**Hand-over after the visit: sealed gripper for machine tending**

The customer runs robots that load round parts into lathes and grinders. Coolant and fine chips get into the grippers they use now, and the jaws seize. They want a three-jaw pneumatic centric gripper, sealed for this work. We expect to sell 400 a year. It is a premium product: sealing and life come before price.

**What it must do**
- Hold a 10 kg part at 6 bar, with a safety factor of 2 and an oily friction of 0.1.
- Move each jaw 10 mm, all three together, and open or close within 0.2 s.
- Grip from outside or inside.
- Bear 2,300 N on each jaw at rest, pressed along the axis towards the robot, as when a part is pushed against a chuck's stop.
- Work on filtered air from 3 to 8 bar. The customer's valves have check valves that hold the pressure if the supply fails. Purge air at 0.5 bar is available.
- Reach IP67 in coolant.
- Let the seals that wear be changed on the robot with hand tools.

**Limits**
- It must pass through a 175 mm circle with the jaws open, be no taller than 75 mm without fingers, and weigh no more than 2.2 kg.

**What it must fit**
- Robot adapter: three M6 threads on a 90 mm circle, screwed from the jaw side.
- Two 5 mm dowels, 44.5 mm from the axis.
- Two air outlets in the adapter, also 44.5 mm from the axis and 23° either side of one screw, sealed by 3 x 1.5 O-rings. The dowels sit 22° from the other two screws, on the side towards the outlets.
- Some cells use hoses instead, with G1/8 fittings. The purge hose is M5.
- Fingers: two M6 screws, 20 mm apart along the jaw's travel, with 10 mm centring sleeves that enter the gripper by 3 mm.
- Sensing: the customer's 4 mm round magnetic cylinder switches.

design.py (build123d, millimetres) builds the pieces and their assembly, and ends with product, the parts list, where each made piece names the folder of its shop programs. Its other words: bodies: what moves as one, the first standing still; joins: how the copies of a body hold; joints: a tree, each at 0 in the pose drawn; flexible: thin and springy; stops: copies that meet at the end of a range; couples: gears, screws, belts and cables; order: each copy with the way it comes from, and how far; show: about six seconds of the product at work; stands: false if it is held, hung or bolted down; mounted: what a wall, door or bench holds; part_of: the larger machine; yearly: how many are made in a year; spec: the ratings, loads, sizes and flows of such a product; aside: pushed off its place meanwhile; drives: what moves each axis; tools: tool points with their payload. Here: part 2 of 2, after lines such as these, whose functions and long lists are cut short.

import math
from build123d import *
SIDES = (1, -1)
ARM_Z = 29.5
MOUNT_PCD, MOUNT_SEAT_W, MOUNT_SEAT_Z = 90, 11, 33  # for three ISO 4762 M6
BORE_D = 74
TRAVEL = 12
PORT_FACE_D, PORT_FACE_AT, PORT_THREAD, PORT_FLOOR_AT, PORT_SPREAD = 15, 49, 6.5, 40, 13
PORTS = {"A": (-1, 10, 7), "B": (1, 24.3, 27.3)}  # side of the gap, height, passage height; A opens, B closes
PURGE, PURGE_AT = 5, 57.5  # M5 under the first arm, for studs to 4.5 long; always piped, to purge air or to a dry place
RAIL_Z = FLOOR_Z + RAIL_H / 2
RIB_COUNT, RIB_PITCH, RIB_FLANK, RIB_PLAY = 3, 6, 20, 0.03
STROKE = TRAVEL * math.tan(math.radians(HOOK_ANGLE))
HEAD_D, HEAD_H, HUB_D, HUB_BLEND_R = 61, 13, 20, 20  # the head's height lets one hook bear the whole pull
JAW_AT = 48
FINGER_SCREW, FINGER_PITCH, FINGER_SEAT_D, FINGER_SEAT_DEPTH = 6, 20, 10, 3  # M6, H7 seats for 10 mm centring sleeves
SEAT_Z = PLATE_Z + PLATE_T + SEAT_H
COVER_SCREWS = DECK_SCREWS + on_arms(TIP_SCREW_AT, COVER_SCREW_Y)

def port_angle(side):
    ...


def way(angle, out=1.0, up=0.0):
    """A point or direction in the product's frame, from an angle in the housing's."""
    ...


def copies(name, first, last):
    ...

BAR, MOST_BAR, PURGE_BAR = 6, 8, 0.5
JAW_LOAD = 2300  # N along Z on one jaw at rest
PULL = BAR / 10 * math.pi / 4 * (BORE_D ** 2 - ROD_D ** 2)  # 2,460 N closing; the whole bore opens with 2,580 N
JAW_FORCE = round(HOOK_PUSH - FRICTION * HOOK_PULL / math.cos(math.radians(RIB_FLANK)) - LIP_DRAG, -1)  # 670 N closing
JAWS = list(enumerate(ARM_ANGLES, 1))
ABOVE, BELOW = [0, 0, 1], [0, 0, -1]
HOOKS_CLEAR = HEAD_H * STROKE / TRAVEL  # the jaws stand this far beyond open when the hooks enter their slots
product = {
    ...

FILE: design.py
    "order": [
        {"put": ["Housing-1"]},
        {"group": "sealed bush", "steps": [{"put": ["Shank bush-1"]}, {"put": ["Shank seal-1"], "from": BELOW, "travel": 5}]},
        {"put": ["@sealed bush"], "from": BELOW, "travel": 40},
        {"put": copies("Stop pin", 1, 6), "from": ABOVE, "travel": 30},
        *[{"put": copies("Cap dowel", 2 * n - 1, 2 * n), "from": way(arm), "travel": 10} for n, arm in JAWS],
        *[{"put": copies("Guide rail", 2 * n - 1, 2 * n), "from": way(arm), "travel": 60} for n, arm in JAWS],
        *[{"put": copies(name, 4 * n - 2 - side, 4 * n - 1 - side), "from": way(arm + 90 * side), "travel": 20}
          for n, arm in JAWS for side in SIDES for name in ("Bonded seal", "Rail screw")],
        *[{"put": [f"Base jaw-{n}"], "from": way(arm), "travel": 60} for n, arm in JAWS],
        # The jaws wait in their rails, drawn back; the wedge comes down into the bush, and its hooks draw them in
        {"put": ["Wedge-1"], "from": ABOVE, "travel": 40, "aside": {f"Base jaw-{n}": way(arm, 2 * HOOKS_CLEAR) for n, arm in JAWS}},
        {"group": "piston set", "steps": [
            {"put": ["Piston-1"]},
            {"put": ["Piston seal-1"], "from": ABOVE, "travel": 10},
            {"put": ["Guide ring-1"], "from": BELOW, "travel": 10},
            {"put": ["Magnet ring-1"], "from": ABOVE, "travel": 10},
            {"put": ["Screw seal-1"], "from": ABOVE, "travel": 10}]},
        {"put": ["@piston set"], "from": BELOW, "travel": 35},
        {"put": ["Piston screw-1"], "from": BELOW, "travel": 40},
        {"put": ["Lid seal-1"], "from": BELOW, "travel": 10},
        {"put": ["Bottom lid-1"], "from": BELOW, "travel": 10},
        {"put": copies("Lid screw", 1, 6) + copies("Port plug", 1, 2), "from": BELOW, "travel": 15},
        *[{"put": [f"Passage plug-{n}"], "from": way(port_angle(side)), "travel": 10} for n, (side, _, _) in enumerate(PORTS.values(), 1)],
        *[step for n, arm in JAWS for step in (
            {"group": f"sealed cap {n}", "steps": [{"put": [f"End cap-{n}"]}, {"put": [f"Cap gasket-{n}"], "from": way(arm, -1), "travel": 5}]},
            {"put": [f"@sealed cap {n}"], "from": way(arm), "travel": 15},
            {"put": [*copies("Cap screw", 2 * n - 1, 2 * n), f"Grease plug-{n}", f"Drain plug-{n}"], "from": way(arm), "travel": 20})],
        {"put": ["Cover gasket-1"], "from": ABOVE, "travel": 10},
        {"put": ["Cover-1"], "from": ABOVE, "travel": 10},
        {"put": copies("Cover screw", 1, len(COVER_SCREWS)), "from": ABOVE, "travel": 15},
        *[step for n, _ in JAWS for step in (
            {"group": f"sealed jaw {n}", "steps": [{"put": [f"Intermediate jaw-{n}"]}, {"put": [f"Jaw seal-{n}", *copies("Sleeve seal", 2 * n - 1, 2 * n)], "from": BELOW, "travel": 5}]},
            {"put": [f"@sealed jaw {n}"], "from": ABOVE, "travel": 10})],
        {"put": copies("Sleeve", 1, 6), "from": ABOVE, "travel": 15},
    ],
    "show": [
        {"move": {"piston": -TRAVEL}, "seconds": 1.5},
        {"move": {"piston": 0}, "seconds": 1.5},
        {"move": {"piston": -TRAVEL}, "seconds": 0.7},
        {"move": {"piston": -TRAVEL}, "seconds": 1.3},
        {"move": {"piston": 0}, "seconds": 1},
    ],
    "stands": False,
    "mounted": ["Housing-1"],
    "part_of": "machine-tending robot",
    # Supply: filtered air at 3 to 8 bar from a 5/2 valve outside, and purge air at 0.5 bar; it has no cables or boards.
    "spec": {
        "size": [151, 132, SEAT_Z],
        "grams": 1920,
        "ip": 67,  # with all three ports piped
        "mates": [["Housing-1", f"PCD {MOUNT_PCD}"], ["Housing-1", "G1/8"], ["Housing-1", f"M{PURGE}"], *[[f"Base jaw-{n}", f"M{FINGER_SCREW}"] for n, _ in JAWS]],
        "work": [{"drive": "piston", "by": "fluid", "out": f"jaw {n}", "travel": round(STROKE), "newtons": JAW_FORCE, "rated": round(PULL)} for n, _ in JAWS],
        "loads": [{"in": "Housing-1", "bar": MOST_BAR},
                  *[{"on": f"Intermediate jaw-{n}", "newtons": JAW_LOAD, "way": BELOW, "at": way(arm, JAW_AT, SEAT_Z)} for n, arm in JAWS]],
        "flows": [
            *[{"of": "air", "bar": BAR, "in": way(port_angle(side), PORT_FACE_AT - 1, height), "out": way(port_angle(side), BORE_D / 2 + 1, passage), "bore": 2}
              for side, height, passage in PORTS.values()],
            {"of": "air", "bar": PURGE_BAR, "in": way(0, PURGE_AT, ARM_Z + 1), "out": way(0, HUB_D, RAIL_Z - RIB_PITCH), "bore": 2}],
    },
}
